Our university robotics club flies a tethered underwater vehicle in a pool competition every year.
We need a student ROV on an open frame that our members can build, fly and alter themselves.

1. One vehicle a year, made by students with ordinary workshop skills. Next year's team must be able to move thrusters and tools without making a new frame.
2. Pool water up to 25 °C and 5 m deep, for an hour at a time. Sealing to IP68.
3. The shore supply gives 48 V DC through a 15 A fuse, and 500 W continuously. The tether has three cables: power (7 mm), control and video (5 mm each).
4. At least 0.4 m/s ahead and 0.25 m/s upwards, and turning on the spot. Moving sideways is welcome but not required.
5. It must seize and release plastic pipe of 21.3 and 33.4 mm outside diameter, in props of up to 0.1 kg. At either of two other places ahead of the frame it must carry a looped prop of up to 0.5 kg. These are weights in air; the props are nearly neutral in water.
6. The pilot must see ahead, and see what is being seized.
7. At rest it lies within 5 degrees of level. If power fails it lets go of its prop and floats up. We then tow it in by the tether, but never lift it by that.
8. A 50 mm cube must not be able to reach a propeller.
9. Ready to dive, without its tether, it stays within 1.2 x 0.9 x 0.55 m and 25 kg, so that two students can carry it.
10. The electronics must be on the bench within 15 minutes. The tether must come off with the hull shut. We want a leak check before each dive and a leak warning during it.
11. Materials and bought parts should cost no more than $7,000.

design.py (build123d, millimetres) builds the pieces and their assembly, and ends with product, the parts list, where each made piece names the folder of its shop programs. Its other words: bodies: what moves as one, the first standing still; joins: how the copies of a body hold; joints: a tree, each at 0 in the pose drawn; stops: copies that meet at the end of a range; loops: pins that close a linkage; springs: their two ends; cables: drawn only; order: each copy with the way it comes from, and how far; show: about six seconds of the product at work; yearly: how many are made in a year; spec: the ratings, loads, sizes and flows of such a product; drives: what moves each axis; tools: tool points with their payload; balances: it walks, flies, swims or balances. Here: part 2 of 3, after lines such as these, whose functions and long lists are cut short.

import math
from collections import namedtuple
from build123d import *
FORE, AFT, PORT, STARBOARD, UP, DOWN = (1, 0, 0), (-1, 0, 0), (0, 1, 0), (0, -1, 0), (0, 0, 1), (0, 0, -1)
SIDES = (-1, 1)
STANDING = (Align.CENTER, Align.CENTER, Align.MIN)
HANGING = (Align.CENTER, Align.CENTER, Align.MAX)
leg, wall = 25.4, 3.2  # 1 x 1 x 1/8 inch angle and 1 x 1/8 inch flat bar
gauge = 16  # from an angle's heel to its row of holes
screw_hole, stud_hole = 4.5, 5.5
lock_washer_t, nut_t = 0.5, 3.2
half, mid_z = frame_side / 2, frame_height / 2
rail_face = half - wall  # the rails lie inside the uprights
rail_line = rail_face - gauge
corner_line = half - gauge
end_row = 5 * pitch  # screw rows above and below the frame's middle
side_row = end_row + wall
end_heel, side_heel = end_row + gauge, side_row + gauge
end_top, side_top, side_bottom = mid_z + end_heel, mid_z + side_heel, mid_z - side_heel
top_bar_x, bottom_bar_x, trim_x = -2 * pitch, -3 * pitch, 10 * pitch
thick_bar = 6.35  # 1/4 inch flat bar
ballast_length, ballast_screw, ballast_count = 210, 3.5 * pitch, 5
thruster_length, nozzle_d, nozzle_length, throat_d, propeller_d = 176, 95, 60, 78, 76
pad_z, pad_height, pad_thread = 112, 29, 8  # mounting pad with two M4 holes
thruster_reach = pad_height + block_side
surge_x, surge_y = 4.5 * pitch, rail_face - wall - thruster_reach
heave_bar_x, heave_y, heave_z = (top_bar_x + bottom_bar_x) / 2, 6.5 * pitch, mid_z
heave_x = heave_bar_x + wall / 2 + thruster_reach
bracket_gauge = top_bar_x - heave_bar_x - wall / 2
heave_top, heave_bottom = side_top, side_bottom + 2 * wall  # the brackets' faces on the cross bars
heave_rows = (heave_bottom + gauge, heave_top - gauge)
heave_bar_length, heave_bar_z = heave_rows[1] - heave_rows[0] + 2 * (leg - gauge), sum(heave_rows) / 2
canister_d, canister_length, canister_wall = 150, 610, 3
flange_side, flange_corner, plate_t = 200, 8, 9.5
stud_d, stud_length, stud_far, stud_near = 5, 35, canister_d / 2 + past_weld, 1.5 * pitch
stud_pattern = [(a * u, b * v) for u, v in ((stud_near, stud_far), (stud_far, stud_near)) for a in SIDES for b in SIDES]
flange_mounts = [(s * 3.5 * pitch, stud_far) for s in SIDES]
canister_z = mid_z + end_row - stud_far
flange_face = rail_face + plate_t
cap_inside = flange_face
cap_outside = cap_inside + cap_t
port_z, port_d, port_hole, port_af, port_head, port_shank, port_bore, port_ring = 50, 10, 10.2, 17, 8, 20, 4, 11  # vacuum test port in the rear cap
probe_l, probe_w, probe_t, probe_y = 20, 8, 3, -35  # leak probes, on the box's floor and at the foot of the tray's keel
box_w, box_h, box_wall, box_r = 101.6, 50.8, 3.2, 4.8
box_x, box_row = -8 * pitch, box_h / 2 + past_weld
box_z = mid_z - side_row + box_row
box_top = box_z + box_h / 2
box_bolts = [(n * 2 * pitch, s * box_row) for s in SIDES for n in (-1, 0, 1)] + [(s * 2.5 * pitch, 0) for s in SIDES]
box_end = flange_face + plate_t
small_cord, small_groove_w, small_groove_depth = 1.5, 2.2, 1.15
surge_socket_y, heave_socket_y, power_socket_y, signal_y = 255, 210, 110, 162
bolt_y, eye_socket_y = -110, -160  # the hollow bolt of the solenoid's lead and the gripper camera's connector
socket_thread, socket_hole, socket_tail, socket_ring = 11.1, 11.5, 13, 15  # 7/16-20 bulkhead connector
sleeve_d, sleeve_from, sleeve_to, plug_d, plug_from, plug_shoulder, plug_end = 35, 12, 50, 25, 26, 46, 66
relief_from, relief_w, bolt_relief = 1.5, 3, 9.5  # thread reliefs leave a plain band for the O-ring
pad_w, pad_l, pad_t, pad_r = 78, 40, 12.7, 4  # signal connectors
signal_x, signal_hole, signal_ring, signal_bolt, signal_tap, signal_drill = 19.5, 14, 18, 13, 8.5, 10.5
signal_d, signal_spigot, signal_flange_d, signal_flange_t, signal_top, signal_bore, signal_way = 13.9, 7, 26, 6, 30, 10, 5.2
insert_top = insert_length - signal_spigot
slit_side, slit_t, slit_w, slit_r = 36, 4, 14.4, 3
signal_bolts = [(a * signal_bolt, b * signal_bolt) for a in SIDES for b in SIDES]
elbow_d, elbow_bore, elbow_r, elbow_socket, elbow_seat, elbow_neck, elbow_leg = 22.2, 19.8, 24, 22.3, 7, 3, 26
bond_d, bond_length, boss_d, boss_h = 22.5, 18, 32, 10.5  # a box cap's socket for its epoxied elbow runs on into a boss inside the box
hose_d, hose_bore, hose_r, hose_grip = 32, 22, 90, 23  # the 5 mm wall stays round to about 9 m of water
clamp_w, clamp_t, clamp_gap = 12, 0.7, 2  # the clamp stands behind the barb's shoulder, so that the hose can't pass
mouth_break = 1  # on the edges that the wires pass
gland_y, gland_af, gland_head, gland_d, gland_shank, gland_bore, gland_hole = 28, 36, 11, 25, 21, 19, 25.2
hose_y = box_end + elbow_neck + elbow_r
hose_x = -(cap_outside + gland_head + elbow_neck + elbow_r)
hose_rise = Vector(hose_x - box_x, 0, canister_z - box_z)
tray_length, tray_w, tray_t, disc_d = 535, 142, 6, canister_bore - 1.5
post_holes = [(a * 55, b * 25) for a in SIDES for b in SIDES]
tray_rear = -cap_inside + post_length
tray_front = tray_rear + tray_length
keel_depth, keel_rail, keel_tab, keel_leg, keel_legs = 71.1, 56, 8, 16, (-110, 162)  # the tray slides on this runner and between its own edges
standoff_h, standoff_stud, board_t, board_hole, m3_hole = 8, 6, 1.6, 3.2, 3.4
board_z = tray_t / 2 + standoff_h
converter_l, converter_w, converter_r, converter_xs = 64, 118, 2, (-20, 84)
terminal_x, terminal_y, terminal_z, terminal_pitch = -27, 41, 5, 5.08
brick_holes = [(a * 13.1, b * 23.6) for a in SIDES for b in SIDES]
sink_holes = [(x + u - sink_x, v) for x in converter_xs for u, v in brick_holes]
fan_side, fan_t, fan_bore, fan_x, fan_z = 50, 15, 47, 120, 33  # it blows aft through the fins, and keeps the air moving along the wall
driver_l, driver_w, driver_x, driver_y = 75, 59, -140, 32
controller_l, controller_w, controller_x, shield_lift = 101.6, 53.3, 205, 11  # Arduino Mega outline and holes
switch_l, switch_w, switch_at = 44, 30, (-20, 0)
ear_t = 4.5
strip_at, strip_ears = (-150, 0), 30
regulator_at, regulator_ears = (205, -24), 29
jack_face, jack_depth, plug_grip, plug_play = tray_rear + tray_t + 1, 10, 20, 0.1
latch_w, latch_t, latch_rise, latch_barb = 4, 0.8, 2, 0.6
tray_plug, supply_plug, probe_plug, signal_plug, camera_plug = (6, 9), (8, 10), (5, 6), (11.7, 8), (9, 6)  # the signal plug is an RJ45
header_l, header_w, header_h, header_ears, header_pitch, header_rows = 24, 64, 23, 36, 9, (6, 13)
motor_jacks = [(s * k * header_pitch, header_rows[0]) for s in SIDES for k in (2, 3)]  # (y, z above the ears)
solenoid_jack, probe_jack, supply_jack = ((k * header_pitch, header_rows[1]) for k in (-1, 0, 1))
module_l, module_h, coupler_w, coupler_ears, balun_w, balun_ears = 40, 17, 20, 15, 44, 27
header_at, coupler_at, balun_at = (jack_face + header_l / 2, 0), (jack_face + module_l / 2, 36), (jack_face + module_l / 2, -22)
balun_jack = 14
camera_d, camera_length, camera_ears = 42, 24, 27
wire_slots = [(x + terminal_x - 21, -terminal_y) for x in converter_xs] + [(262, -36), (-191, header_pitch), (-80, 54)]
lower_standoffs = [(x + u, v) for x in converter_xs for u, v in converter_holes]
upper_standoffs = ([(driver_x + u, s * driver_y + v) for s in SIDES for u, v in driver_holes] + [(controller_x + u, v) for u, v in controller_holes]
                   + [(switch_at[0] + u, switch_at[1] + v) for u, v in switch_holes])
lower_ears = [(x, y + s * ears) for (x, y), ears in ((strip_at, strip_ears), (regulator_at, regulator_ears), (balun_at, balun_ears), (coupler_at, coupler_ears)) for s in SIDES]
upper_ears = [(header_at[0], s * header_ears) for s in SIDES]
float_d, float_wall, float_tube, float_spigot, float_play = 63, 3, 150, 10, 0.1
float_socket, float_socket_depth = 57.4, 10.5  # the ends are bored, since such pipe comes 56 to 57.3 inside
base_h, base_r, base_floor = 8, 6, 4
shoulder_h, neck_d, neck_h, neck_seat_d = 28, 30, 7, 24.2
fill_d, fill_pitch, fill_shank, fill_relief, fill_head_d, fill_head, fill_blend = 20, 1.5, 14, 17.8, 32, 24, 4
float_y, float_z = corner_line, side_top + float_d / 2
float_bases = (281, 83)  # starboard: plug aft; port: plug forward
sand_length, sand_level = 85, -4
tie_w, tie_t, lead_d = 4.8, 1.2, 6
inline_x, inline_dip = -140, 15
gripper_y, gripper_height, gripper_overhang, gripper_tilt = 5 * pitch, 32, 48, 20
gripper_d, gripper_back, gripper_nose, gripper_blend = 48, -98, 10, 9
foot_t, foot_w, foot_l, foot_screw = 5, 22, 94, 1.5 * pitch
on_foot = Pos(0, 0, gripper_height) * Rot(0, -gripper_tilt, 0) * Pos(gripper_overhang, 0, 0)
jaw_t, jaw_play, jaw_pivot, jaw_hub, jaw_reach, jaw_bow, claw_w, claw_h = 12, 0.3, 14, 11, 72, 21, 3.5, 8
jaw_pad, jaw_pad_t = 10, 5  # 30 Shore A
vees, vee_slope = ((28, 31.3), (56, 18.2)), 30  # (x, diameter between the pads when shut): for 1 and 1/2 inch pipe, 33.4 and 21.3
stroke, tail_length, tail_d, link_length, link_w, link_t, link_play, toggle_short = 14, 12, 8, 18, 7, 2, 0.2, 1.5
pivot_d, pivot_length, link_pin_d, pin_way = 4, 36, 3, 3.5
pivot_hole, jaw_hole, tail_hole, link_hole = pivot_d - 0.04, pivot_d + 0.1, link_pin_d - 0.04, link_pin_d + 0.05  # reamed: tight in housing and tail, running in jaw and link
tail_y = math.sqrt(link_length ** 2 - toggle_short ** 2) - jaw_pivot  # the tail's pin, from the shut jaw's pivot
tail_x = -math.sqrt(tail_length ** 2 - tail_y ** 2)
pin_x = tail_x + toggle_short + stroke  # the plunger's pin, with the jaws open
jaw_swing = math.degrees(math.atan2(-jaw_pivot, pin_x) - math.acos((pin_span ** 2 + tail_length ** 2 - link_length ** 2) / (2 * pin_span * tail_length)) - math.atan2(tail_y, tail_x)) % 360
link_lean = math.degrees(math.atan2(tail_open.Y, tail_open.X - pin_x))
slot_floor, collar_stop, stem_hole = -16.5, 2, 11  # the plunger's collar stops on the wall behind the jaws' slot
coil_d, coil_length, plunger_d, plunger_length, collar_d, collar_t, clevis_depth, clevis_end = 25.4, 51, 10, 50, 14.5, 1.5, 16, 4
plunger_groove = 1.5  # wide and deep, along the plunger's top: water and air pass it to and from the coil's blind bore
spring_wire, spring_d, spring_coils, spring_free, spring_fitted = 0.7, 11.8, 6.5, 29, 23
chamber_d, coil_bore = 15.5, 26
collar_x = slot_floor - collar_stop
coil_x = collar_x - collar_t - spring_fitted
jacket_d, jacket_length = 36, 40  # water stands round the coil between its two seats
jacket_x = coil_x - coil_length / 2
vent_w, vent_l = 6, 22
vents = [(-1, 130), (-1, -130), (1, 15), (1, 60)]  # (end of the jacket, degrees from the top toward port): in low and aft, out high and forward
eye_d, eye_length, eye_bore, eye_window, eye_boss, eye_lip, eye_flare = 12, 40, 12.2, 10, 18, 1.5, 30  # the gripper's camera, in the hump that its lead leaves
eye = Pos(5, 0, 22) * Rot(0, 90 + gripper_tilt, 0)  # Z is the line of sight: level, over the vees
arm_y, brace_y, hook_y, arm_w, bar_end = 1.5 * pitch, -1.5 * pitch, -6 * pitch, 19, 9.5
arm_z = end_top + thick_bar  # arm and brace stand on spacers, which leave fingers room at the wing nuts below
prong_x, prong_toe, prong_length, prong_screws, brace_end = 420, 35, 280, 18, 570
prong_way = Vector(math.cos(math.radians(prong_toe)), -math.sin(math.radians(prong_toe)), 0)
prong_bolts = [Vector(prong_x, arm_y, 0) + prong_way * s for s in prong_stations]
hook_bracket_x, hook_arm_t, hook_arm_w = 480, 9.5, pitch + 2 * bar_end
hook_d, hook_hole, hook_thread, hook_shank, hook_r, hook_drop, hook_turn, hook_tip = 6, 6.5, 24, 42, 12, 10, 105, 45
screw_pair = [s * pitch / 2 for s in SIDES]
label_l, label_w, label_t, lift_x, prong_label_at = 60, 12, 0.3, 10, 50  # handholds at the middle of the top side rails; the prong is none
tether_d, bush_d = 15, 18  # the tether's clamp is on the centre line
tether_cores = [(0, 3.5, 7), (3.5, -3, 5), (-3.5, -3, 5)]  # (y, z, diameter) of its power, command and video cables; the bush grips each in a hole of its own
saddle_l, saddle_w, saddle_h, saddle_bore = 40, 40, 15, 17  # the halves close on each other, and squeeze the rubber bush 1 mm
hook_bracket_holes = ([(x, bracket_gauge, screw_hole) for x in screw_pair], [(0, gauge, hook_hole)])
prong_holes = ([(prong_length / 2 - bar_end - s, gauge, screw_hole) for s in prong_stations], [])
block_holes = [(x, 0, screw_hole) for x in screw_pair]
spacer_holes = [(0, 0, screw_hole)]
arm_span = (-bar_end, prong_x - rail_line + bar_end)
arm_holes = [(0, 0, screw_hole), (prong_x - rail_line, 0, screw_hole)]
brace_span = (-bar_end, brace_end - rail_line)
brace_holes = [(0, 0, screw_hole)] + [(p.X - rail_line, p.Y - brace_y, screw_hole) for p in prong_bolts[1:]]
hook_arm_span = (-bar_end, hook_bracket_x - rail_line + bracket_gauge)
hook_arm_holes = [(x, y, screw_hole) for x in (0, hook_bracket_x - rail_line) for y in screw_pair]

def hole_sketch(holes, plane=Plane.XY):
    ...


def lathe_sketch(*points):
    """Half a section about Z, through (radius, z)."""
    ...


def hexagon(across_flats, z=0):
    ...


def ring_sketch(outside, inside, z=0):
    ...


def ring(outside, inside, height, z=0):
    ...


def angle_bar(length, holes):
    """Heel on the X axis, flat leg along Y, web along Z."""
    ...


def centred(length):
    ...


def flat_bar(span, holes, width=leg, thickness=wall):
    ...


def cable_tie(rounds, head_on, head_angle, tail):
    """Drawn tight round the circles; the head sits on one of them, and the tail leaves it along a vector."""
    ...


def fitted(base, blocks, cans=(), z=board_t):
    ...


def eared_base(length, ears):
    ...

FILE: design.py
def socket_module(length, width, height, ears, jacks):
    """A body on its ears, with jacks (y, z above the ears, plug) in its rear face."""
    ahead = (Align.MIN, Align.CENTER, Align.MIN)
    with BuildPart() as module:
        add(fitted(eared_base(length, ears), [(0, 0, length, width, height)], z=ear_t))
        for y, z, (w, h) in jacks:
            with Locations((-length / 2, y, ear_t + z - h / 2 - plug_play)):
                Box(jack_depth, w + 2 * plug_play, h + 2 * plug_play, align=ahead, mode=Mode.SUBTRACT)
                Box(jack_depth, latch_w + 2 * plug_play, h + latch_rise + 2 * plug_play, align=ahead, mode=Mode.SUBTRACT)
                with Locations((2 - plug_play, 0, 0)):
                    Box(3, latch_w + 2 * plug_play, h + latch_rise + latch_barb + 3 * plug_play, align=ahead, mode=Mode.SUBTRACT)
    return module.part


def make_tray_socket():
    return socket_module(header_l, header_w, header_h, header_ears, [*[(*at, tray_plug) for at in (*motor_jacks, solenoid_jack)], (*supply_jack, supply_plug), (*probe_jack, probe_plug)])


def make_ethernet_coupler():
    return socket_module(module_l, coupler_w, module_h, coupler_ears, [(0, module_h / 2, signal_plug)])


def make_video_balun():
    return socket_module(module_l, balun_w, module_h, balun_ears, [(-balun_jack, module_h / 2, signal_plug), (balun_jack, module_h / 2, camera_plug)])


def make_camera():
    """Looks along Z, with a ring of lamps round its lens."""
    with BuildPart() as camera:
        add(eared_base(14, camera_ears))
        Cylinder(camera_d / 2, camera_length - 7, align=STANDING)
        Cylinder(7, camera_length, align=STANDING)
        with Locations((0, 0, camera_length - 7)), PolarLocations(15, 8):
            Cylinder(2.5, 5, align=STANDING)
    return camera.part


def make_standoff(d, across_flats, length, stud):
    with BuildPart() as standoff:
        extrude(hexagon(across_flats), length)
        Cylinder(d / 2, stud, align=HANGING)
        with Locations((0, 0, length)):
            Hole(d / 2, 2 * d)
    return standoff.part


# ================================================================ floats
float_bore = float_d - 2 * float_wall
spigot_r = (float_socket - float_play) / 2


def make_float_tube():
    with BuildPart() as tube:
        extrude(ring_sketch(float_d, float_bore), float_tube)
        with Locations((0, 0, 0), (0, 0, float_tube)):
            Cylinder(float_socket / 2, 2 * float_socket_depth, mode=Mode.SUBTRACT)
    return tube.part


def make_float_base():
    with BuildPart() as base:
        Cylinder(float_d / 2, base_h, align=STANDING)
        fillet(base.edges().sort_by(Axis.Z)[0], base_r)
        with Locations((0, 0, base_h)):
            Cylinder(spigot_r, float_spigot, align=STANDING)
        chamfer(base.edges().sort_by(Axis.Z)[-1], 0.8)
        with Locations((0, 0, base_floor)):
            Cylinder(spigot_r - float_wall, base_h + float_spigot, align=STANDING, mode=Mode.SUBTRACT)
    return base.part


shoulder_r = ((float_d - neck_d) ** 2 / 4 + shoulder_h ** 2) / (float_d - neck_d)  # the arc that leaves the pipe's side smoothly
shoulder_room = ((spigot_r - float_wall, -float_spigot), (spigot_r - float_wall, 8), (fill_d / 2, shoulder_h - 4))


def make_float_shoulder():
    top = shoulder_h + neck_h
    with BuildPart() as shoulder:
        with BuildSketch(Plane.XZ):
            with BuildLine():
                Polyline((neck_d / 2, shoulder_h), (neck_d / 2, top), (neck_seat_d / 2, top), (neck_seat_d / 2, top - small_groove_depth), (fill_d / 2, top - small_groove_depth), *reversed(shoulder_room),
                         (spigot_r - 0.8, -float_spigot), (spigot_r, 0.8 - float_spigot), (spigot_r, 0), (float_d / 2, 0))
                RadiusArc((float_d / 2, 0), (neck_d / 2, shoulder_h), -shoulder_r)
            make_face()
        revolve(axis=Axis.Z)
    return shoulder.part


def make_float_plug():
    """M20 x 1.5."""
    with BuildPart() as plug:
        Cylinder(fill_head_d / 2, fill_head, align=STANDING)
        fillet(plug.edges().sort_by(Axis.Z)[-1], fill_blend)
        revolve(lathe_sketch((0, 0), (0, -fill_shank), (fill_d / 2 - 1, -fill_shank), (fill_d / 2, 1 - fill_shank), (fill_d / 2, 0)), Axis.Z)
        extrude(ring_sketch(fill_d + 1, fill_relief, -relief_from), -relief_w, mode=Mode.SUBTRACT)
    return plug.part


def make_sand():
    """Lies in the float, whose Y is up."""
    with BuildPart() as sand:
        with BuildSketch(Plane.XY.offset(base_h + float_spigot)):
            Circle(float_bore / 2)
            with Locations((0, sand_level)):
                Rectangle(float_d, float_d, align=(Align.CENTER, Align.MIN), mode=Mode.SUBTRACT)
        extrude(amount=sand_length)
    return sand.part


def corner(y, z, out_y, out_z):
    """A bar's edge under a tie."""
    return y - 0.03 * out_y, z - 0.03 * out_z, 0.05


def make_float_tie(head_angle, tail):
    """About the float's axis, Y outboard; it passes under the side rail."""
    y, z = rail_face - float_y, side_top - float_z
    return cable_tie([(0, 0, float_d / 2), corner(y - leg, z - wall, -1, -1), corner(y - wall, z - leg, -1, -1), corner(y, z - leg, 1, -1)], 0, head_angle, tail)


def make_rail_tie():
    """Round an angle as angle_bar draws it, and the cable that lies in it."""
    return cable_tie([corner(0, 0, -1, -1), corner(leg, 0, 1, -1), corner(leg, wall, 1, 1), corner(wall, leg, 1, 1), corner(0, leg, -1, 1)], 3, 80, (0, 8, 18))


def make_bar_tie():
    """Round a flat bar as flat_bar draws it, and the cable on its face."""
    return cable_tie([corner(-leg / 2, 0, -1, -1), corner(leg / 2, 0, 1, -1), corner(leg / 2, wall, 1, 1), (0, wall + lead_d / 2 + 0.2, lead_d / 2 + 0.2), corner(-leg / 2, wall, -1, 1)], 2, 10, (0, 14, 3))


def make_cross_bar_tie():
    return cable_tie([corner(-leg / 2, 0, -1, -1), corner(leg / 2, 0, 1, -1), corner(leg / 2, wall, 1, 1), corner(-leg / 2, wall, -1, 1)], 1, 10, (0, 16, -22))


inline_way = Vector(0, -math.cos(math.radians(inline_dip)), -math.sin(math.radians(inline_dip)))
inline_off = inline_way * ((canister_d + sleeve_d) / 2)


def make_canister_tie():
    return cable_tie([(0, 0, canister_d / 2), (inline_off.Y, inline_off.Z, sleeve_d / 2)], 0, 140, (0, -8, 7))


# ================================================================ gripper: X forward from the line of the jaws' pivots
def make_gripper_housing():
    foot = Plane(on_foot.inverse())
    with BuildPart() as housing:
        with BuildSketch(Plane.YZ.offset(gripper_back)):
            Circle(gripper_d / 2)
        extrude(amount=gripper_nose - gripper_back)
        fillet(housing.edges().filter_by(GeomType.CIRCLE), gripper_blend)
        with BuildSketch(foot):
            RectangleRounded(foot_w, foot_l, 8)
            with GridLocations(0, 2 * foot_screw, 1, 2):
                Circle(screw_hole / 2, mode=Mode.SUBTRACT)
        extrude(amount=foot_t)
        with BuildSketch(Plane(foot.origin, x_dir=foot.y_dir, z_dir=foot.x_dir)):
            Polygon((7 - foot_screw, foot_t), (foot_screw - 7, foot_t), (gripper_d / 2 - 6, gripper_height - 7), (6 - gripper_d / 2, gripper_height - 7), align=None)
        extrude(amount=foot_w / 2 - 1, both=True)
        with BuildSketch(Plane(eye).offset(eye_lip)):
            Circle(eye_boss / 2)
        extrude(amount=-eye_lip - eye_length)
        with Locations(eye):
            Cylinder(eye_bore / 2, eye_length, align=HANGING, mode=Mode.SUBTRACT)
            Cone(eye_window / 2, eye_window / 2 + eye_boss * math.tan(math.radians(eye_flare)), eye_boss, align=STANDING, mode=Mode.SUBTRACT)
        extrude(hole_sketch([(0, 0, jacket_d)], Plane.YZ.offset(jacket_x)), jacket_length / 2, both=True, mode=Mode.SUBTRACT)
        for end, turn in vents:
            with BuildSketch(Plane(Pos(jacket_x + end * (jacket_length - vent_l - 2) / 2) * Rot(-turn, 0, 0))):
                SlotOverall(vent_l, vent_w)
            extrude(amount=gripper_d / 2 + 1, mode=Mode.SUBTRACT)
        for d, x in ((coil_bore, coil_x), (chamber_d, collar_x), (stem_hole, slot_floor)):
            extrude(hole_sketch([(0, 0, d)], Plane.YZ.offset(x)), gripper_back - x, mode=Mode.SUBTRACT)
        with Locations((slot_floor, 0, 0)):
            Box(gripper_d, gripper_d + 2, jaw_t + 2 * jaw_play, align=(Align.MIN, Align.CENTER, Align.CENTER), mode=Mode.SUBTRACT)
        extrude(hole_sketch([(0, s * jaw_pivot, pivot_hole) for s in SIDES]), gripper_d / 2, both=True, mode=Mode.SUBTRACT)
        extrude(hole_sketch([(pin_x, 0, pin_way)]), -gripper_d / 2, mode=Mode.SUBTRACT)  # the plunger's pin is pressed in from below
    return housing.part


def on_flank(vee, side, past=0):
    """Where the pipe meets one flank of a vee, or a place further from the apex."""
    (x, d), slope = vee, math.radians(vee_slope)
    r = d / 2 + jaw_pad_t
    return Pos(x, r / math.cos(slope) - jaw_pivot) * Rot(0, 0, -side * vee_slope) * Pos(side * (r * math.tan(slope) + past), 0)


def make_jaw():
    """The port jaw, shut, about its pivot; turned over it is the starboard jaw. Its link lies in the slot of its tail, and the claws close the ring round what the vees don't grip."""
    hub, tip, land = jaw_hub / 2, jaw_play - jaw_pivot, (jaw_pad + 1) / 2
    notches = []
    for vee in reversed(vees):
        apex = (vee[0], (vee[1] / 2 + jaw_pad_t) / math.cos(math.radians(vee_slope)) - jaw_pivot)
        notches += [on_flank(vee, 1, land).position, apex, on_flank(vee, -1, land).position]
    back, front = (tail_x, tail_y + tail_d / 2), (jaw_reach, tip + claw_h)
    with BuildPart() as jaw:
        with BuildSketch():
            with BuildLine():
                ThreePointArc(back, (jaw_reach / 2, jaw_bow), front)
                Polyline(front, (jaw_reach, tip), (jaw_reach - claw_w, tip), *notches, (0, 1 - hub), (tail_x, tail_y - tail_d / 2), back)
            make_face()
            Circle(hub)
            with Locations((tail_x, tail_y)):
                Circle(tail_d / 2)
        extrude(amount=jaw_t / 2, both=True)
        with Locations((0.5 - hub, 0, (link_t + link_play) / 2)):
            Box(2 * tail_length, 2 * jaw_bow, link_t + 2 * jaw_play, align=(Align.MAX, Align.CENTER, Align.CENTER), mode=Mode.SUBTRACT)
        extrude(hole_sketch([(0, 0, jaw_hole), (tail_x, tail_y, tail_hole)]), jaw_t / 2, both=True, mode=Mode.SUBTRACT)
    return jaw.part


def make_toggle_link():
    with BuildPart() as link:
        with BuildSketch(), Locations((link_length / 2, 0)):
            SlotCenterToCenter(link_length, link_w)
        extrude(amount=link_t)
        extrude(hole_sketch([(x, 0, link_hole) for x in (0, link_length)]), link_t, mode=Mode.SUBTRACT)
    return link.part


def make_solenoid_coil():
    """Axis Z, nose at z = 0."""
    with BuildPart() as coil:
        Cylinder(coil_d / 2, coil_length, align=HANGING)
        Cylinder(plunger_d / 2 + 0.05, plunger_length - spring_fitted + stroke, align=HANGING, mode=Mode.SUBTRACT)
    return coil.part


def make_plunger():
    """Axis Z, the collar's face at z = 0; its slotted end takes both links on a pin along X."""
    reach = pin_x - collar_x
    with BuildPart() as plunger:
        Cylinder(collar_d / 2, collar_t, align=HANGING)
        Cylinder(plunger_d / 2, collar_t + plunger_length, align=HANGING)
        Cylinder(plunger_d / 2, reach + clevis_end, align=STANDING)
        with Locations((plunger_d / 2, 0, -collar_t)):
            Box(2 * plunger_groove, plunger_groove, plunger_length, align=HANGING, mode=Mode.SUBTRACT)
        with Locations((0, 0, reach - clevis_depth)):
            Box(2 * link_t + 3 * link_play, collar_d, 2 * clevis_depth, align=STANDING, mode=Mode.SUBTRACT)
        extrude(hole_sketch([(0, reach, link_pin_d - 0.02)], Plane.YZ), plunger_d, both=True, mode=Mode.SUBTRACT)
    return plunger.part


def make_gripper_camera():
    """Looks along Z, from its window at z = 0."""
    with BuildPart() as camera:
        Cylinder(eye_d / 2, eye_length, align=HANGING)
        chamfer(camera.edges().filter_by(GeomType.CIRCLE), 0.4)
    return camera.part


def make_return_spring():
    return ring(spring_d, spring_d - 2 * spring_wire, spring_fitted)


# ================================================================ prong, hook and tether clamp
def make_prong():
    return angle_bar(prong_length, prong_holes)


def make_prong_arm():
    return flat_bar(arm_span, arm_holes, arm_w, thick_bar)


def make_prong_brace():
    return flat_bar(brace_span, brace_holes, leg, thick_bar)


def make_prong_spacer():
    return flat_bar(centred(leg), spacer_holes, leg, thick_bar)


def make_hook_arm():
    return flat_bar(hook_arm_span, hook_arm_holes, hook_arm_w, hook_arm_t)


def make_hook_bracket():
    return angle_bar(hook_arm_w, hook_bracket_holes)


def make_hook():
    """M6 rod, bent in the XY plane with Y up; the thread is at the origin."""
    with BuildPart() as hook:
        with BuildLine() as path:
            shank = Line((0, 0), (hook_shank, 0))
            down = JernArc(shank @ 1, shank % 1, hook_r, -90)
            drop = Line(down @ 1, down @ 1 + (down % 1) * hook_drop)
            bowl = JernArc(drop @ 1, drop % 1, hook_r, hook_turn)
            Line(bowl @ 1, bowl @ 1 + (bowl % 1) * hook_tip)
        with BuildSketch(Plane.YZ):
            Circle(hook_d / 2)
        sweep(path=path.line)
    return hook.part


def make_tether_saddle():
    """Half of the clamp: it parts at z = 0, and the tether runs along X."""
    with BuildPart() as saddle:
        with BuildSketch():
            RectangleRounded(saddle_w, saddle_l, 3)
            with Locations([(0, y) for y in screw_pair]):
                Circle(screw_hole / 2, mode=Mode.SUBTRACT)
        extrude(amount=saddle_h)
        r, x = saddle_bore / 2, saddle_w / 2
        with BuildSketch():
            Polygon((-x, 0), (x, 0), (x, r + mouth_break), (x - mouth_break, r), (mouth_break - x, r), (-x, r + mouth_break), align=None)
        revolve(axis=Axis.X, mode=Mode.SUBTRACT)
    return saddle.part


def make_tether_bush():
    """Axis Z, with Y up."""
    with BuildPart() as bush:
        Cylinder(bush_d / 2, saddle_w)
        extrude(hole_sketch(tether_cores), saddle_w / 2, both=True, mode=Mode.SUBTRACT)
    return bush.part


# ================================================================ standard parts
def shank_sketch(d, length):
    return lathe_sketch((0, 0), (0, -length), (0.38 * d, -length), (d / 2, 0.12 * d - length), (d / 2, 0))


def make_button_screw(length):
    """ISO 7380, M4."""
    with BuildPart() as screw:
        with BuildSketch(Plane.XZ):
            with BuildLine():
                Polyline((1.6, 2.2), (0, 2.2), (0, 0), (3.8, 0), (3.8, 0.3))
                RadiusArc((3.8, 0.3), (1.6, 2.2), -3.6)
            make_face()
        revolve(axis=Axis.Z)
        revolve(shank_sketch(4, length), Axis.Z)
        extrude(hexagon(2.5, 2.2), -1.3, mode=Mode.SUBTRACT)
    return screw.part


def make_cap_screw(d, length):
    """ISO 4762."""
    head, key = {3: (5.5, 2.5), 4: (7, 3)}[d]
    with BuildPart() as screw:
        Cylinder(head / 2, d, align=STANDING)
        revolve(shank_sketch(d, length), Axis.Z)
        extrude(hexagon(key, d), -0.55 * d, mode=Mode.SUBTRACT)
    return screw.part


def make_thumb_screw(length):
    """DIN 464, M3."""
    with BuildPart() as screw:
        revolve(lathe_sketch((0, 0), (3, 0), (3, 5), (6, 5), (6, 7.5), (0, 7.5)), Axis.Z)
        revolve(shank_sketch(3, length), Axis.Z)
    return screw.part


def make_hex_bolt(d, length):
    """ISO 4017, threaded up to the head."""
    across_flats, head = {4: (7, 2.8), 5: (8, 3.5)}[d]
    with BuildPart() as bolt:
        extrude(hexagon(across_flats), head)
        revolve(shank_sketch(d, length), Axis.Z)
    return bolt.part


def make_nut(d, across_flats, height, z=0):
    with BuildPart() as nut:
        extrude(hexagon(across_flats, z), height)
        with Locations((0, 0, z + height)):
            Hole(d / 2)
    return nut.part


def make_wing_nut():
    """DIN 315, M5."""
    with BuildPart() as nut:
        Cone(5, 4, 6.5, align=STANDING)
        with BuildSketch(Plane.XZ):
            Polygon((3.5, 1.5), (12.5, 10), (12.5, 11.5), (11, 13), (8, 13), (3.5, 6), align=None)
            mirror(about=Plane.YZ)
        extrude(amount=1, both=True)
        Hole(2.5)
    return nut.part


def make_o_ring(bore, cord):
    with BuildPart() as seal:
        Torus((bore + cord) / 2, cord / 2)
    return seal.part


def make_dowel(d, length):
    with BuildPart() as dowel:
        Cylinder(d / 2, length, align=STANDING)
        chamfer(dowel.edges().filter_by(GeomType.CIRCLE), d / 10)
    return dowel.part


# ================================================================ places
def facing(at, way, side=None):
    """A place whose Z points along way, and whose X along side."""
    return Location(Plane(Vector(at), x_dir=side, z_dir=way))


def spanning(at, x_way, y_way):
    return facing(at, Vector(x_way).cross(Vector(y_way)), x_way)


def laid_angle(heel, flat, web):
    return facing(heel, web, Vector(flat).cross(Vector(web)))


def canister_end(end, x):
    return facing((end * x, 0, canister_z), (end, 0, 0), (0, end, 0))


def box_face(y, side):
    return facing((box_x, y, box_z), (0, side, 0), FORE)


def on_tray(x, y, z):
    """Upright on the tray's top face, or hanging under it where z is negative."""
    return facing((x, y, canister_z + z), UP if z > 0 else DOWN, FORE)


def lift(z):
    return Pos(0, 0, z)


CORNERS = [(a, b) for a in SIDES for b in SIDES]
side_rails = [laid_angle((0, s * rail_face, mid_z + v * side_heel), (0, -s, 0), (0, 0, -v)) for v, s in CORNERS]
end_rails = [laid_angle((e * rail_face, 0, mid_z + v * end_heel), (-e, 0, 0), (0, 0, -v)) for v, e in CORNERS]
trim_rail = laid_angle((trim_x - gauge, 0, side_bottom + wall), FORE, UP)
uprights = [laid_angle((a * half, b * half, mid_z), (-a, 0, 0), (0, -b, 0)) for a, b in CORNERS]
cross_bars = [facing((bottom_bar_x, 0, side_bottom + wall), UP, PORT), facing((top_bar_x, 0, side_top), UP, PORT)]
surge_bars = [facing((0, s * rail_face, mid_z), (0, -s, 0), FORE) for s in SIDES]
heave_bars = [facing((heave_bar_x - wall / 2, s * heave_y, heave_bar_z), FORE, UP) for s in SIDES]
hook_heel = Vector(hook_bracket_x + bracket_gauge, hook_y, end_top)
brackets = ([laid_angle((heave_bar_x - wall / 2, s * heave_y, heave_bottom), AFT, UP) for s in SIDES]
            + [laid_angle((heave_bar_x + wall / 2, s * heave_y, heave_top), FORE, DOWN) for s in SIDES])

THRUSTERS = ("starboard surge", "port surge", "starboard heave", "port heave")
thrusters = ([facing((surge_x - pad_z, s * surge_y, mid_z), FORE, (0, s, 0)) for s in SIDES] + [facing((heave_x, s * heave_y, heave_z + pad_z), DOWN, AFT) for s in SIDES])
thruster_seats = [t * facing((thruster_reach + wall, 0, pad_z + x), FORE) for t in thrusters for x, *_ in block_holes]

studs = [canister_end(e, rail_face - (wall if v == stud_far else 0)) * Pos(u, v) * Rot(180, 0, 0) for e in SIDES for u, v in stud_pattern]
cap_seats = [canister_end(e, cap_outside) * Pos(u, v) for e in SIDES for u, v in stud_pattern]
mount_seats = [canister_end(e, rail_face - wall) * Pos(u, v) * Rot(180, 0, 0) for e in SIDES for u, v in flange_mounts]
glands = [facing((-cap_outside, s * gland_y, canister_z), AFT, UP) for s in SIDES]
elbows = ([spanning((box_x, s * hose_y, box_z), (0, -s, 0), hose_rise.normalized()) for s in SIDES] + [spanning((hose_x, s * gland_y, canister_z), FORE, (0, s, 0)) for s in SIDES])
hoses = [spanning((hose_x, s * hose_y, canister_z), -hose_rise.normalized(), (0, -s, 0)) for s in SIDES]
barbs = [e * facing((0, elbow_r + elbow_leg, 0), PORT, AFT) for e in elbows]
clamps = [at * lift(-elbow_seat - clamp_gap - clamp_w / 2) for at in barbs]
test_port = facing((-cap_outside, 0, canister_z + port_z), AFT, UP)

box_flanges = [box_face(-plate_t, 1), box_face(-rail_face, -1), box_face(rail_face, 1)]
socket_ys = (-surge_socket_y, surge_socket_y, -heave_socket_y, heave_socket_y, power_socket_y, eye_socket_y)
sockets = [Pos(box_x, y, box_top) for y in socket_ys]
*motor_sockets, power_socket, eye_socket = sockets
inline = facing(Vector(inline_x - (sleeve_from + sleeve_to) / 2, 0, canister_z) + inline_off, FORE, UP)
hollow_bolt = Pos(box_x, bolt_y, box_top)
signals = [Pos(box_x + s * signal_x, signal_y, box_top + pad_t) for s in SIDES]
signal_seats = [at * Pos(u, v, signal_flange_t + slit_t) for at in signals for u, v in signal_bolts]
ring_seat = small_cord / 2 - small_groove_depth  # an O-ring's middle, from the face that holds its groove

discs = [canister_end(1, tray_rear), canister_end(1, tray_front - tray_t)]
posts = [facing((-cap_inside, y, canister_z + z), FORE) for y, z in post_holes]
camera = facing((tray_front, 0, canister_z), FORE, DOWN)
keel = spanning((0, 0, canister_z), FORE, DOWN)
fan_plate = facing((fan_x, 0, canister_z), FORE, STARBOARD)
fan = fan_plate * Pos(0, fan_z, tray_t)
standoffs = [on_tray(x, y, -tray_t / 2) for x, y in lower_standoffs] + [on_tray(x, y, tray_t / 2) for x, y in upper_standoffs]
parts_z = board_z + board_t
ear_seats = [on_tray(x, y, s * (tray_t / 2 + ear_t)) for s, ears in zip(SIDES, (lower_ears, upper_ears)) for x, y in ears] + [camera * Pos(0, s * camera_ears, ear_t) for s in SIDES]
bricks = [on_tray(x, 0, -parts_z) for x in converter_xs]
brick_seats = [at * Pos(u, v) for at in bricks for u, v in brick_holes]
(motor_z, supply_z), jack_line = (tray_t / 2 + ear_t + z for z in header_rows), -(tray_t / 2 + ear_t + module_h / 2)
header_plug = lambda y, z: on_tray(jack_face, y, tray_t / 2 + ear_t + z)
probes = [facing((box_x + box_w / 4, probe_y, box_z - box_h / 2 + box_wall), UP, STARBOARD), facing((0, tray_t / 2, canister_z - keel_depth + probe_w / 2 + 1), PORT, FORE)]  # the lead leaves along X
command_y, video_y, eye_jack_y = coupler_at[1], balun_at[1] + balun_jack, balun_at[1] - balun_jack

floats = [facing((x, s * float_y, float_z), (s, 0, 0), (0, s, 0)) for s, x in zip(SIDES, float_bases)]
float_ties = [Pos(x, s * float_y, float_z) * Rot(0, 0, 90 - 90 * s) for s, x in ((-1, 140), (1, 150), (-1, 255), (1, 222))]
gripper = Pos(rail_line, gripper_y, end_top) * on_foot
grip_at = lambda x, y=0: tuple((gripper * Pos(x, y)).position)
grip_way, grip_up = Plane(gripper).x_dir, Plane(gripper).z_dir
jaws = [gripper * Rot(turn, 0, 0) * Pos(0, jaw_pivot) * Rot(0, 0, jaw_swing) for turn in (180, 0)]
links = [gripper * Rot(turn, 0, 0) * Pos(pin_x, 0, link_play / 2) * Rot(0, 0, link_lean) for turn in (180, 0)]
pad_seats = [on_flank(vee, s) for vee in vees for s in SIDES]
jaw_pads = [at * seat * facing((0, 0, 0), STARBOARD, FORE) for at in jaws for seat in pad_seats]
prong_left = Vector(UP).cross(prong_way)
prong_tip = prong_bolts[0] + prong_way * (prong_length - bar_end) + Vector(0, 0, arm_z)
hook_at = hook_heel - Vector(0, 0, gauge)
hook_bowl = hook_at + Vector(hook_shank - hook_thread / 2 + 2 * hook_r, 0, -2 * hook_r - hook_drop)
tether_z = end_top + saddle_h
lift_labels = [facing((lift_x, s * rail_face, side_top - label_w / 2 - 1), (0, s, 0), FORE) for s in SIDES]
prong_label = facing(prong_bolts[0] + prong_way * prong_label_at - prong_left * (gauge - leg / 2) + Vector(0, 0, arm_z), UP, prong_way)

# Screws with a lock washer and a nut: the stage of assembly, the seat of the head, the way the head looks, and the grip.
Bolt = namedtuple("Bolt", "stage at way grip")

bolts = [
    *[Bolt(f"{level} laps", (a * rail_line, b * rail_line, mid_z + v * side_heel), (0, 0, v), 2 * wall) for level, v in (("lower", -1), ("upper", 1)) for a, b in CORNERS],
    *[Bolt(level, (a * corner_line, b * (rail_face - wall), mid_z + v * side_row), (0, -b, 0), 2 * wall) for level, v in (("lower corners", -1), ("surge bars", 0), ("upper sides", 1)) for a, b in CORNERS],
    *[Bolt(level, (a * (rail_face - wall), b * corner_line, mid_z + v * end_row), (-a, 0, 0), 2 * wall) for level, v in (("lower corners", -1), ("upper ends", 1)) for a, b in CORNERS],
    *[Bolt("floor bars", (x, s * rail_line, side_bottom), DOWN, 2 * wall) for x in (bottom_bar_x, trim_x) for s in SIDES],
    *[Bolt("top bar", (top_bar_x, s * rail_line, side_top + wall), UP, 2 * wall) for s in SIDES],
    *[Bolt("top bar", (top_bar_x, s * heave_y, side_top + wall), UP, 2 * wall) for s in SIDES],
    *[Bolt("heave feet", (bottom_bar_x, s * heave_y, side_bottom + wall), DOWN, 2 * wall) for s in SIDES],
    *[Bolt(name, (heave_bar_x + e * 1.5 * wall, s * heave_y, z), (e, 0, 0), 2 * wall) for name, s in zip(THRUSTERS[2:], SIDES) for e, z in zip(SIDES, heave_rows)],
    *[Bolt("box middle", (box_x + u, -plate_t, box_z + v), STARBOARD, 2 * plate_t) for u, v in box_bolts],
    *[Bolt("box caps", (box_x + u, s * box_end, box_z + v), (0, s, 0), 2 * plate_t) for s in SIDES for u, v in box_bolts if v >= 0],
    *[Bolt("box to rails", (box_x + u, s * box_end, box_z + v), (0, s, 0), 2 * plate_t + wall) for s in SIDES for u, v in box_bolts if v < 0],
    *[Bolt("tools", (rail_line, y, end_top + t), UP, t + wall)
      for y, t in (*[(gripper_y + s * foot_screw, foot_t) for s in SIDES], (arm_y, 2 * thick_bar), (brace_y, 2 * thick_bar), *[(hook_y + y, hook_arm_t) for y in screw_pair])],
    *[Bolt("prong", (p.X, p.Y, arm_z + thick_bar), UP, thick_bar + wall) for p in prong_bolts],
    *[Bolt("hook", (hook_bracket_x, hook_y + y, end_top + hook_arm_t), UP, hook_arm_t + wall) for y in screw_pair],
    *[Bolt("tools", (-rail_line, y, tether_z + saddle_h), UP, 2 * saddle_h + wall) for y in screw_pair],
    *[Bolt("ballast", (bottom_bar_x, s * ballast_screw, side_bottom + wall), DOWN, wall + ballast_count * thick_bar) for s in SIDES],
]
SCREW_LENGTHS = (12, 16, 20, 25, 30, 40)


def screw_length(bolt):
    return min(n for n in SCREW_LENGTHS if n >= bolt.grip + lock_washer_t + nut_t + 0.7)


def heads(length):
    return [facing(b.at, b.way) for b in bolts if screw_length(b) == length]


nut_seats = [facing(Vector(b.at) - Vector(b.way) * b.grip, -Vector(b.way)) for b in bolts]


# ================================================================ cables
def course(corners, d):
    """Points and directions of a cable that runs straight between corners (x, y, z[, radius]) and rounds each of them."""
    points = [Vector(*c[:3]) for c in corners]
    ways = [(b - a).normalized() for a, b in zip(points, points[1:])]
    through = [(points[0], ways[0])]
    for c, point, a, b in zip(corners[1:], points[1:], ways, ways[1:]):
        radius, turn = c[3] if len(c) > 3 else 3.15 * d, math.radians(a.get_angle(b))
        if turn > 0.01:
            lead = radius * math.tan(turn / 2)
            middle = point + (b - a).normalized() * (radius / math.cos(turn / 2) - radius)
            through += [(point - a * lead, a), *[(middle, (a + b).normalized())] * (turn > 0.9), (point + b * lead, b)]
    return [["frame", [round(v, 2) for v in p], [round(v, 4) for v in w]] for p, w in (*through, (points[-1], ways[-1]))]


def cable(d, corners, finish="black rubber"):
    return {"d": d, "finish": finish, "through": course(corners, d)}


def inside(*corners):
    return [(x, y, canister_z + z) for x, y, z in corners]


def hosed(side, lane, plug, spread, socket_y=None, socket_x=0, top=box_top - socket_tail):
    """From its plug (y, z) on the tray, through gland, elbows and hose in a lane (y, z), by the points of spread in the box, and up to a connector if it has one."""
    line = [Vector(-280, side * gland_y, canister_z), Vector(hose_x, side * gland_y, canister_z), Vector(hose_x, side * hose_y, canister_z), Vector(box_x, side * hose_y, box_z),
            Vector(box_x, side * (flange_face - boss_h - 5), box_z)]
    off = Vector(0, *lane)
    corners = inside((jack_face - plug_grip, *plug), (-276, *plug), (-292, side * gland_y + lane[0], lane[1]))
    for before, point, after, radius in zip(line, line[1:], line[2:], (elbow_r, hose_r, elbow_r)):
        come, go = (point - before).normalized(), (after - point).normalized()
        inward = off.dot(go)
        corners.append((*(point + off - come * inward), radius - inward))
        off -= (come + go) * inward
    floor = box_z - 11
    aside = [(box_x + u, side * y, box_z + v) for u, y, v in spread]
    rise = [(box_x + socket_x, socket_y, z) for z in (floor, top)] if socket_y else []
    return [*corners, tuple(line[-1] + off), *aside, *rise]


def surge_lead(s):
    """Its spare length hangs in a loop, tied to the lower rail."""
    nose, low = surge_x - pad_z + thruster_length, side_bottom + wall + lead_d / 2 + 0.5
    first_y, second_y, bar_y = (s * (rail_face - wall - gap) for gap in (11, 4, lead_d / 2 + 0.2))
    loop = [(160, first_y, low, 50), (30, first_y, low, 50), (30, s * 285, 105, 40), (165, s * 294, 115, 45), (160, second_y, low, 50)]
    return [(nose, s * surge_y, mid_z), (nose + 34, s * surge_y, mid_z, 26), (nose + 24, s * 275, 80, 50), *loop, (50, second_y, low, 40), (-55, bar_y, mid_z, 30),
            (-125, bar_y, mid_z, 25), (-160, s * 280, 195, 25), (box_x, s * surge_socket_y, 195, 22), (box_x, s * surge_socket_y, box_top + plug_end)]


def heave_lead(s):
    nose = heave_z + pad_z - thruster_length
    return [(heave_x, s * heave_y, nose), (heave_x, s * heave_y, 42, 24), (-70, s * 205, 42, 30), (-120, s * 200, 130, 50), (-150, s * 205, 190, 30), (box_x, s * heave_socket_y, 190, 22), (box_x, s * heave_socket_y, box_top + plug_end)]


def lead_in(core, nest, x, y):
    """One of the tether's cables: up from its connector at (x, y), along the inside of the top rear rail at nest (from the web, under the flat leg), and through the clamp."""
    (dy, dz, _), (u, v) = core, nest
    in_x, in_z = wall + u - rail_face, end_top - wall - v
    return [(x, y, 190, 30), (-238 + 1.6 * u - v, 240 - u + v, 279 - v, 24), (in_x, 225 - u + v, in_z, 22), (in_x, 100 + 3 * u, in_z, 30), (-238 - 1.4 * dy, 52, 279 + 1.3 * dz, 25),
            (-238 - 1.4 * dy, dy, tether_z + dz, 22), (clamp_rear, dy, tether_z + dz)]


def spare_coil(x, y, z, turns):
    """Wound flat on the canister, z above it."""
    return [(x + 44 * math.cos(t), y + 38 * math.sin(t), canister_z + canister_d / 2 + z - 0.9 * t, 26) for t in (k * math.pi / 3 for k in range(3, 3 + 6 * turns))]


clamp_rear = -rail_line - saddle_w / 2
motor_ways = ((-2.7, 2 * header_pitch, [], surge_socket_y), (2.7, 3 * header_pitch, [(-14, 272, -2), (-14, 244, -11)], heave_socket_y))  # lane, plug, way in the box, connector
probe_ends = [tuple((at * Pos(probe_l / 2, 0, probe_t / 2)).position) for at in probes]
inline_at = lambda z: tuple((inline * lift(z)).position)
eye_at = lambda z: tuple((gripper * eye * lift(z)).position)
terminal = parts_z + terminal_z
driver_rear, driver_front, driver_z = driver_x - driver_l / 2, driver_x + driver_l / 2, parts_z + 6
(in_1, in_2), (aux_1, aux_2) = ([x + e * converter_l / 2 for x in converter_xs] for e in SIDES)
(slot_1, _), (slot_2, _), slot_3, slot_4, slot_5 = wire_slots
(strip_rear, strip_front), strip_z = (strip_at[0] + e * 11 for e in SIDES), -13
switch_rear, switch_front = (switch_at[0] + e * switch_l / 2 for e in SIDES)
regulator_rear, regulator_front, regulator_z = regulator_at[0] - 25, regulator_at[0] + 25, -14
header_front, jack_front = jack_face + header_l, jack_face + module_l
supply_y, aux_y, logic_y = supply_jack[0], terminal_pitch / 2 - terminal_y, -terminal_pitch / 2 - terminal_y
RED, BLUE, GREY, YELLOW = "#b02020 plastic", "#2050b0 plastic", "grey plastic", "#d0b020 plastic"

# Rails and drivers. Every lead below carries both poles, but for the fan's two wires.
#   48 V, 15 A: the shore supply, through its fuse and the stop button (both on shore; the button breaks this line), the tether, the power inlet and the supply plug to the terminal strip.
#   24 V, 2 x 12.5 A: the two converter boards, each fused 10 A in, 10 A to its driver and 3 A to its small loads. The rear one feeds the starboard motor driver and the solenoid switch,
#     the front one the port driver. A board gives 10.9 A at most. Its shunt clamp takes up to 8 A of braking current, and holds the rail to 26.3 V.
#   Logic, 24 V, 0.4 A: from both boards, each through a diode and with 680 uF behind it, so that either one keeps the 12 V converter going.
#   12 V, 3 A: the bought converter, for the controller with its Ethernet board, the fan, and both cameras with their lamps.
#   Thrusters, 19.1 V, 4.25 A, 5.8 A peak: each side's dual driver, through a tray plug, that side's hose, a bulkhead connector and the thruster's own lead. The driver limits each motor to 5.8 A;
#     the controller caps the duty at 80 %, ramps it over 0.2 s, and stops a motor that stays at the limit for 2 s (a jam, 39 W).
#   Solenoid, 24 V: the MOSFET switch pulls with 1.2 A for a second and then holds with 0.9 A (16 W), through a tray plug, the starboard hose, the hollow bolt and the inline connector.
#     The wet coil then stands about 40 K over the water; out of the water its cut-out opens.
#   Gripper camera: 12 V and video in one lead, through its own bulkhead connector and the starboard hose to the balun.
#   Leak probes, 5 V: two inputs of the controller, which warns the pilot. The box's comes through the starboard hose and the probe plug.
#   Commands (Ethernet coupler) and both video signals (balun) leave through the port hose and the two signal sockets. There are no brakes or encoders.
# Heat: the converters lose 28 W at full thrust and the rest 17 W. The fan takes it from the fins to the wall: about 41 C in the air and 70 C at the baseplates, in water of 25 C.
# Service: the hoses let the rear cap out 100 mm. The plugs and the four thumb screws then stand outside the canister; with them undone, the tray slides out through the front.
#   Tether and gripper unplug outside the hull. After each closing the hull is pumped down by 0.3 bar at the test port, and must hold that for ten minutes.
cables = [
    cable(tether_d, [(clamp_rear, 0, tether_z), (-400, 0, tether_z, 90), (-520, 0, 60, 120), (-600, 0, tether_d / 2, 90), (-680, -40, tether_d / 2)], "black fabric"),  # tether
    cable(7, [(box_x, power_socket_y, box_top + plug_end), *lead_in(tether_cores[0], (3.8, 3.8), box_x, power_socket_y)]),  # 48 V, 2 x 2.5 mm2
    *[cable(lead_d, lead(s)) for lead in (surge_lead, heave_lead) for s in SIDES],  # thrusters, 2 x 1 mm2
    cable(5, [grip_at(coil_x - coil_length), grip_at(gripper_back - 18), (205, 150, 362, 24), (150, 120, 340, 40), (148, 45, 295, 40), *spare_coil(197, -12, 18, 2), (150, -30, 264, 30), (135, -85, 240, 50),
              (60, -92, 175, 80), inline_at(plug_end + 50), inline_at(plug_end)]),  # solenoid
    cable(5, [*hosed(-1, (0, 5.2), (-supply_y, supply_z), [(13, 272, 1), (11, 200, 0), (5, 150, -11)], bolt_y, top=108), (-238, -100, 132), (-234, *inline_at(0)[1:]), inline_at(-socket_tail)]),
    *[cable(4.5, hosed(s, (s * dy, -5.2), (s * plug_y, motor_z), spread, s * y), RED) for s in SIDES for dy, plug_y, spread, y in motor_ways],  # motors
    cable(6, hosed(1, (0, 5.2), (supply_y, supply_z), [(13, 272, 1), (11, 200, 0), (5, 150, -11)], power_socket_y), RED),  # 48 V
    cable(5, hosed(1, (5.7, 0.3), (command_y, jack_line), [(-12, 272, 9), (-26, 225, -4)], signal_y, -signal_x), BLUE),  # commands
    cable(5, hosed(1, (-5.7, 0.3), (video_y, jack_line), [(12, 272, -11)], signal_y, signal_x), BLUE),  # video
    *[cable(5, [(x, signal_y, box_top + pad_t + insert_top), *lead_in(core, nest, x, signal_y)])
      for core, nest, x in zip(tether_cores[1:], ((2.8, 10.3), (10.3, 2.8)), (box_x - signal_x, box_x + signal_x))],  # both in the tether, from their signal connectors
    cable(2.5, [*hosed(-1, (5.7, 0.3), (0, supply_z), [(12, 272, -11), (box_w / 4, 235, probe_ends[0][2] - box_z)]), probe_ends[0]], GREY),  # the box's leak probe
    cable(4, hosed(-1, (-5.7, 0.3), (eye_jack_y, jack_line), [(-12, 272, 9), (-26, 225, -4), (-16, 195, -11)], eye_socket_y)),  # gripper camera, inside the hull
    cable(4, [(box_x, eye_socket_y, box_top + plug_end), (box_x, eye_socket_y, 174), (-176, -148, 174), (-140, -125, 145, 30), (-95, -69, 134, 40), (20, -69, 144, 60), (70, -83, 178, 60), (115, -73, 228, 60),
              (134, -34, 301, 30), *reversed(spare_coil(190, -8, 30, 1)), (141, 45, 299, 40), (143, 124, 345, 40), (215, 150, 392, 50), (258, gripper_y, 388, 18), (272, gripper_y, eye_at(0)[2], 14),
              eye_at(-eye_length)]),  # gripper camera
    *[cable(4.5, inside((header_front, s * plug_y, motor_z), (-208, s * plug_y, motor_z), (-190, s * (driver_y + dy), driver_z), (driver_rear, s * (driver_y + dy), driver_z)), RED)
      for s in SIDES for dy, plug_y, *_ in motor_ways],  # tray socket to the drivers, the strip and the switch
    cable(6, inside((header_front, supply_y, supply_z), (slot_4[0] - 15, supply_y, supply_z), (slot_4[0] + 10, supply_y, strip_z), (strip_rear, supply_y, strip_z)), RED),
    cable(4, inside((header_front, -supply_y, supply_z), (-205, -supply_y, supply_z), (-188, 0, supply_z), (-70, 0, supply_z), (-55, 0, terminal), (switch_rear, 0, terminal))),
    cable(5, inside((jack_front, command_y, jack_line), (-185, command_y, jack_line), (-150, slot_5[1], jack_line), (*slot_5, jack_line), (*slot_5, 30.4), (110, 11, 30.4), (controller_x - 53.5, 11, 30.4)), BLUE),  # coupler to the Ethernet board
    cable(4, inside((strip_front, 8, strip_z), (-95, 8, strip_z), (-70, terminal_y, -terminal), (in_1, terminal_y, -terminal)), RED),  # 48 V to the converters
    cable(4, inside((strip_front, 15, strip_z), (-120, 15, strip_z), (-95, 35, -27), (-62, 62, -24), (16, 62, -24), (36, terminal_y, -terminal), (in_2, terminal_y, -terminal)), RED),
    cable(5, inside((in_1, -terminal_y, -terminal), (slot_1, -terminal_y, -terminal), (slot_1, -terminal_y, driver_z), (driver_front, -driver_y - 8, driver_z)), RED),  # 24 V to the drivers
    cable(5, inside((in_2, -terminal_y, -terminal), (slot_2, -terminal_y, -terminal), (slot_2, -terminal_y, 32), (-45, driver_y - 8, 32), (-80, driver_y - 8, driver_z), (driver_front, driver_y - 8, driver_z)), RED),
    cable(3, inside((aux_1, aux_y, -terminal), (slot_2 - 7, aux_y, -terminal), (slot_2 - 7, aux_y, terminal), (slot_2 - 7, -3, terminal), (switch_front, -3, terminal)), RED),  # 24 V to the switch
    cable(3, inside((aux_2, logic_y, -terminal), (152, logic_y, -terminal), (168, -36, regulator_z), (regulator_rear, -36, regulator_z)), RED),  # logic 24 V from both boards to the 12 V converter
    cable(3, inside((aux_1, logic_y, -terminal), (20, logic_y, -terminal), (44, -47, -6.5), (140, -47, -6.5), (168, -41, regulator_z), (regulator_rear, -41, regulator_z)), RED),
    *[cable(1.5, inside((regulator_rear, -24, regulator_z + dz), (fan_x + tray_t + fan_t, -23, dz - 19)), colour) for dz, colour in ((1, RED), (-1, "black rubber"))],  # 12 V to the fan, and back
    cable(3, inside((regulator_front, slot_3[1], regulator_z), (*slot_3, regulator_z), (*slot_3, 18), (controller_x + 26, -46, 18), (controller_x + 26, -25.4, 18)), YELLOW),  # 12 V to the controller
    cable(3, inside((regulator_front, -14, regulator_z), (250, -14, regulator_z), (268, -4, -16), (tray_front, -4, -16)), YELLOW),  # 12 V to the camera
    cable(3, inside((tray_front, -10, -14), (268, -10, -14), (245, -62, -24), (-150, -62, -24), (-185, eye_jack_y, jack_line), (jack_front, eye_jack_y, jack_line))),  # its video, and 12 V, to the balun
    cable(2.5, inside((200, 25.4, 18), (200, driver_y + 9, 18), (driver_front, driver_y + 9, 17)), GREY),  # controller to the drivers and the switch
    cable(2.5, inside((200, -25.4, 18), (200, -56, 18), (-40, -56, 18), (-55, 9 - driver_y, 17), (driver_front, 9 - driver_y, 17)), GREY),
    cable(2.5, inside((185, -25.4, 18), (185, -36, 18), (120, -36, 18), (60, 3, terminal), (switch_front, 3, terminal)), GREY),
    cable(2.5, inside((header_front, 0, supply_z), (-214, 0, supply_z), (-202, 0, 26), (40, 0, 26), (150, 35, 18), (185, 35, 18), (185, 25.4, 18)), GREY),  # leak probes to the controller
    cable(2.5, [probe_ends[1], (190, *probe_ends[1][1:]), *inside((214, 40, -40), (214, 40, 18), (214, 25.4, 18))], GREY),
]


# ================================================================ order of assembly
def named(piece, *numbers):
    return [f"{piece}-{n}" for n in numbers]


def run(piece, first, count):
    return named(piece, *range(first, first + count))


def put(copies, way, travel=20):
    return {"put": [copies] if isinstance(copies, str) else copies, "from": list(way), "travel": travel}


def start(copy):
    return {"put": [copy]}


def formed(copies, how):
    return {"put": copies, "in_place": how}


def group(name, *steps):
    return {"group": name, "steps": list(steps)}


def led(copies, *moves):
    return {"put": copies, "path": [list(m) for m in moves]}


def ways_round(bolt):
    """The further moves by which a screw, and its washer and nut, come round what is in line with them."""
    x, y, _ = bolt.at
    inboard = ((-math.copysign(80, x), -math.copysign(50, y), 0), (0, 0, 90))
    past_box = ((math.copysign(130, x - box_x), 0, 0),)
    return {"box middle": (past_box, past_box), "box to rails": ((), ((0, -math.copysign(30, y), 0), (0, 0, -40))), "upper ends": (inboard, ()), "upper sides": (inboard, ()),
            "upper laps": ((), inboard), "top bar": ((), ((60, -math.copysign(30, y), 0), (0, 0, 90))), "tools": ((), ((-math.copysign(90, x), 0, 0), (0, 0, 90)))}.get(bolt.stage, ((), ()))


def tighten(stage):
    """A stage's screws, then their lock washers and nuts."""
    steps, kind = [], lambda b: (b.stage, b.way, screw_length(b), ways_round(b))
    for key in dict.fromkeys(kind(b) for b in bolts if b.stage == stage):
        _, way, length, (screw_moves, nut_moves) = key
        picks = [k for k, b in enumerate(bolts) if kind(b) == key]
        screws = [1 + sum(screw_length(b) == length for b in bolts[:k]) for k in picks]
        steps.append(led(named(f"Screw M4x{length}", *screws), Vector(way) * (length + 4), *screw_moves))
        steps += [led(named(piece, *(k + 1 for k in picks)), Vector(way) * -12, *nut_moves) for piece in ("Lock washer", "Nut M4")]
    return steps


def thruster_parts(n, pieces, pairs):
    return [f"{p}-{n}" for p in pieces] + [c for p in pairs for c in run(p, 2 * n - 1, 2)]


def thruster_rotor(n):
    return thruster_parts(n, ("Armature", "Propeller", "Propeller nut"), ("Bearing inner ring",))


def guarded_thruster(n, mouth):
    """The motor goes through the rear grille; the ties hold both grilles on the duct."""
    fixed = thruster_parts(n, ("Thruster housing", "Nozzle", "Thruster cap", "Thruster O-ring", "Stator", "Brush gear", "Shaft seal"), ("Bearing outer ring",))
    return group(f"guarded thruster {n}", start(f"Rear grille-{n}"), put(fixed + thruster_rotor(n), mouth, thruster_length), put(f"Front grille-{n}", mouth),
                 formed(run("Grille tie", 2 * n - 1, 2), "tied"))


def thruster_group(n, bar, toward, *more):
    back = [-w for w in toward]
    return group(THRUSTERS[n - 1], start(bar), put(f"Thruster block-{n}", back), put(f"@guarded thruster {n}", back), put(run("Lock washer", len(bolts) + 2 * n - 1, 2), toward),
                 put(run("Thruster screw", 2 * n - 1, 2), toward, 40), *more)


def socket_steps(n):
    """Its nut goes in through the open end of the half."""
    y = socket_ys[n - 1]
    return [put(f"Socket O-ring-{n}", UP), put({power_socket_y: "Power inlet-1", eye_socket_y: "Camera socket-1"}.get(y, f"Bulkhead socket-{n}"), UP), led([f"Socket nut-{n}"], (0, 0, -14), (0, math.copysign(box_end + 15, y) - y, 0))]


def barbed(elbow, n):
    return group(f"barbed elbow {n}", start(elbow), put(f"Hose barb-{n}", Plane(barbs[n - 1]).z_dir))


def canister_mounting(k, way):
    back = [-w for w in way]
    return [put(f"End rail-{k + 2}", UP, 40), put(run("Lock washer", len(bolts) + len(thruster_seats) + 2 * k - 1, 2), back), put(run("Flange screw", 2 * k - 1, 2), back),
            *[led([f"Cap stud-{8 * k - 7 + n}" for n, (u, _) in enumerate(stud_pattern) if u * s > 0], Vector(back) * (stud_length + 8), (0, s * way[0] * 100, 0)) for s in SIDES]]


def float_group(n, way, plug):
    return group(f"float {n}", start(f"Float tube-{n}"), put(f"Float base-{n}", [-w for w in way]), *[put("Trim sand-1", way, float_tube)] * (n == 1), put(f"Float shoulder-{n}", way),
                 put(f"Float O-ring-{n}", way), put(plug, way))


upper_count, lower_count, pad_count = len(upper_standoffs), len(lower_standoffs), len(pad_seats)
all_elbows, header_plugs = [*run("Elbow", 1, 2), *run("Gland elbow", 1, 2)], [*run("Tray plug", 1, 5), "Supply plug-1", "Probe plug-1"]
order = [
    group("canister", start("Canister tube-1"), put("Canister flange-1", AFT), put("Canister flange-2", FORE), *canister_mounting(1, AFT), *canister_mounting(2, FORE)),
    *[group(f"signal connector {n}", start(f"Signal connector-{n}"), put(f"Signal insert-{n}", DOWN), formed([f"Signal potting-{n}"], "poured")) for n in (1, 2)],
    *[barbed(elbow, n) for n, elbow in enumerate(all_elbows, 1)],
    group("port box", start("Port box tube-1"), put("Plain flange-1", STARBOARD), put("Grooved flange-3", PORT), put("Signal pad-1", UP),
          led(run("Signal socket", 1, 2), (0, 0, -20), (0, -signal_y - 15, 0)), *socket_steps(2), *socket_steps(4), *socket_steps(5),
          put(run("Signal O-ring", 1, 2), UP), put("@signal connector 1", UP), put("@signal connector 2", UP), put(run("Slit plate", 1, 2), UP, 30),
          put(run("Lock washer", len(bolts) + len(thruster_seats) + len(mount_seats) + 1, 8), UP), put(run("Signal bolt", 1, 8), UP)),
    *[group(f"box cap {n}", start(f"Box cap-{n}"), put(f"@barbed elbow {n}", (0, s, 0), 30)) for n, s in zip((1, 2), SIDES)],
    group("box", start("Starboard box tube-1"), put("Grooved flange-1", PORT), put("Grooved flange-2", STARBOARD), *socket_steps(1), *socket_steps(3), *socket_steps(6),
          put("Bolt O-ring-1", UP), put("Hollow bolt-1", UP), led(["Hollow bolt nut-1"], (0, 0, -15), (0, 15 - bolt_y, 0)), formed(["Bolt potting-1"], "poured"), led(["Leak probe-1"], (0, 0, 5), (0, 25 - probe_y, 0)),
          put("Box O-ring-1", PORT), put("@port box", PORT), *tighten("box middle"),
          put("Box O-ring-2", STARBOARD), put("@box cap 1", STARBOARD), put("Box O-ring-3", PORT), put("@box cap 2", PORT), *tighten("box caps")),
    *[group(f"gland {n}", start(f"Hose gland-{n}"), put(f"@barbed elbow {n + 2}", AFT)) for n in (1, 2)],
    *[group(f"converter {n}", start(f"Converter board-{n}"), put(f"Converter module-{n}", DOWN), put(run("Converter screw", 4 * n - 3, 4), UP), put(f"Gap pad-{n}", DOWN)) for n in (1, 2)],
    group("fan", start("Fan plate-1"), put("Fan-1", FORE), put(run("Fan screw", 1, 4), FORE, 30)),
    group("tray", start("Tray-1"), put(run("Standoff", 1, lower_count), DOWN), put(run("Standoff", lower_count + 1, upper_count), UP),
          put("@converter 1", DOWN), put("@converter 2", DOWN), put(run("Board screw", 1, lower_count), DOWN), put("Heat sink-1", DOWN), put(run("Sink screw", 1, len(sink_holes)), DOWN, 35),
          put(["Terminal strip-1", "12 V converter-1", "Video balun-1", "Ethernet coupler-1"], DOWN), put(run("Module screw", 1, len(lower_ears)), DOWN, 30),
          put("@fan", DOWN), put("Tray keel-1", DOWN, keel_depth), put("Leak probe-2", PORT), put("Tray disc-1", AFT), put("Tray disc-2", FORE),
          put([*run("Motor driver", 1, 2), "Controller-1", "Solenoid switch-1", "Tray socket-1"], UP), put(run("Board screw", lower_count + 1, upper_count), UP),
          put(run("Module screw", len(lower_ears) + 1, 2), UP, 30), put("Ethernet board-1", UP), put("Camera-1", FORE), put(run("Module screw", len(ear_seats) - 1, 2), FORE, 30)),
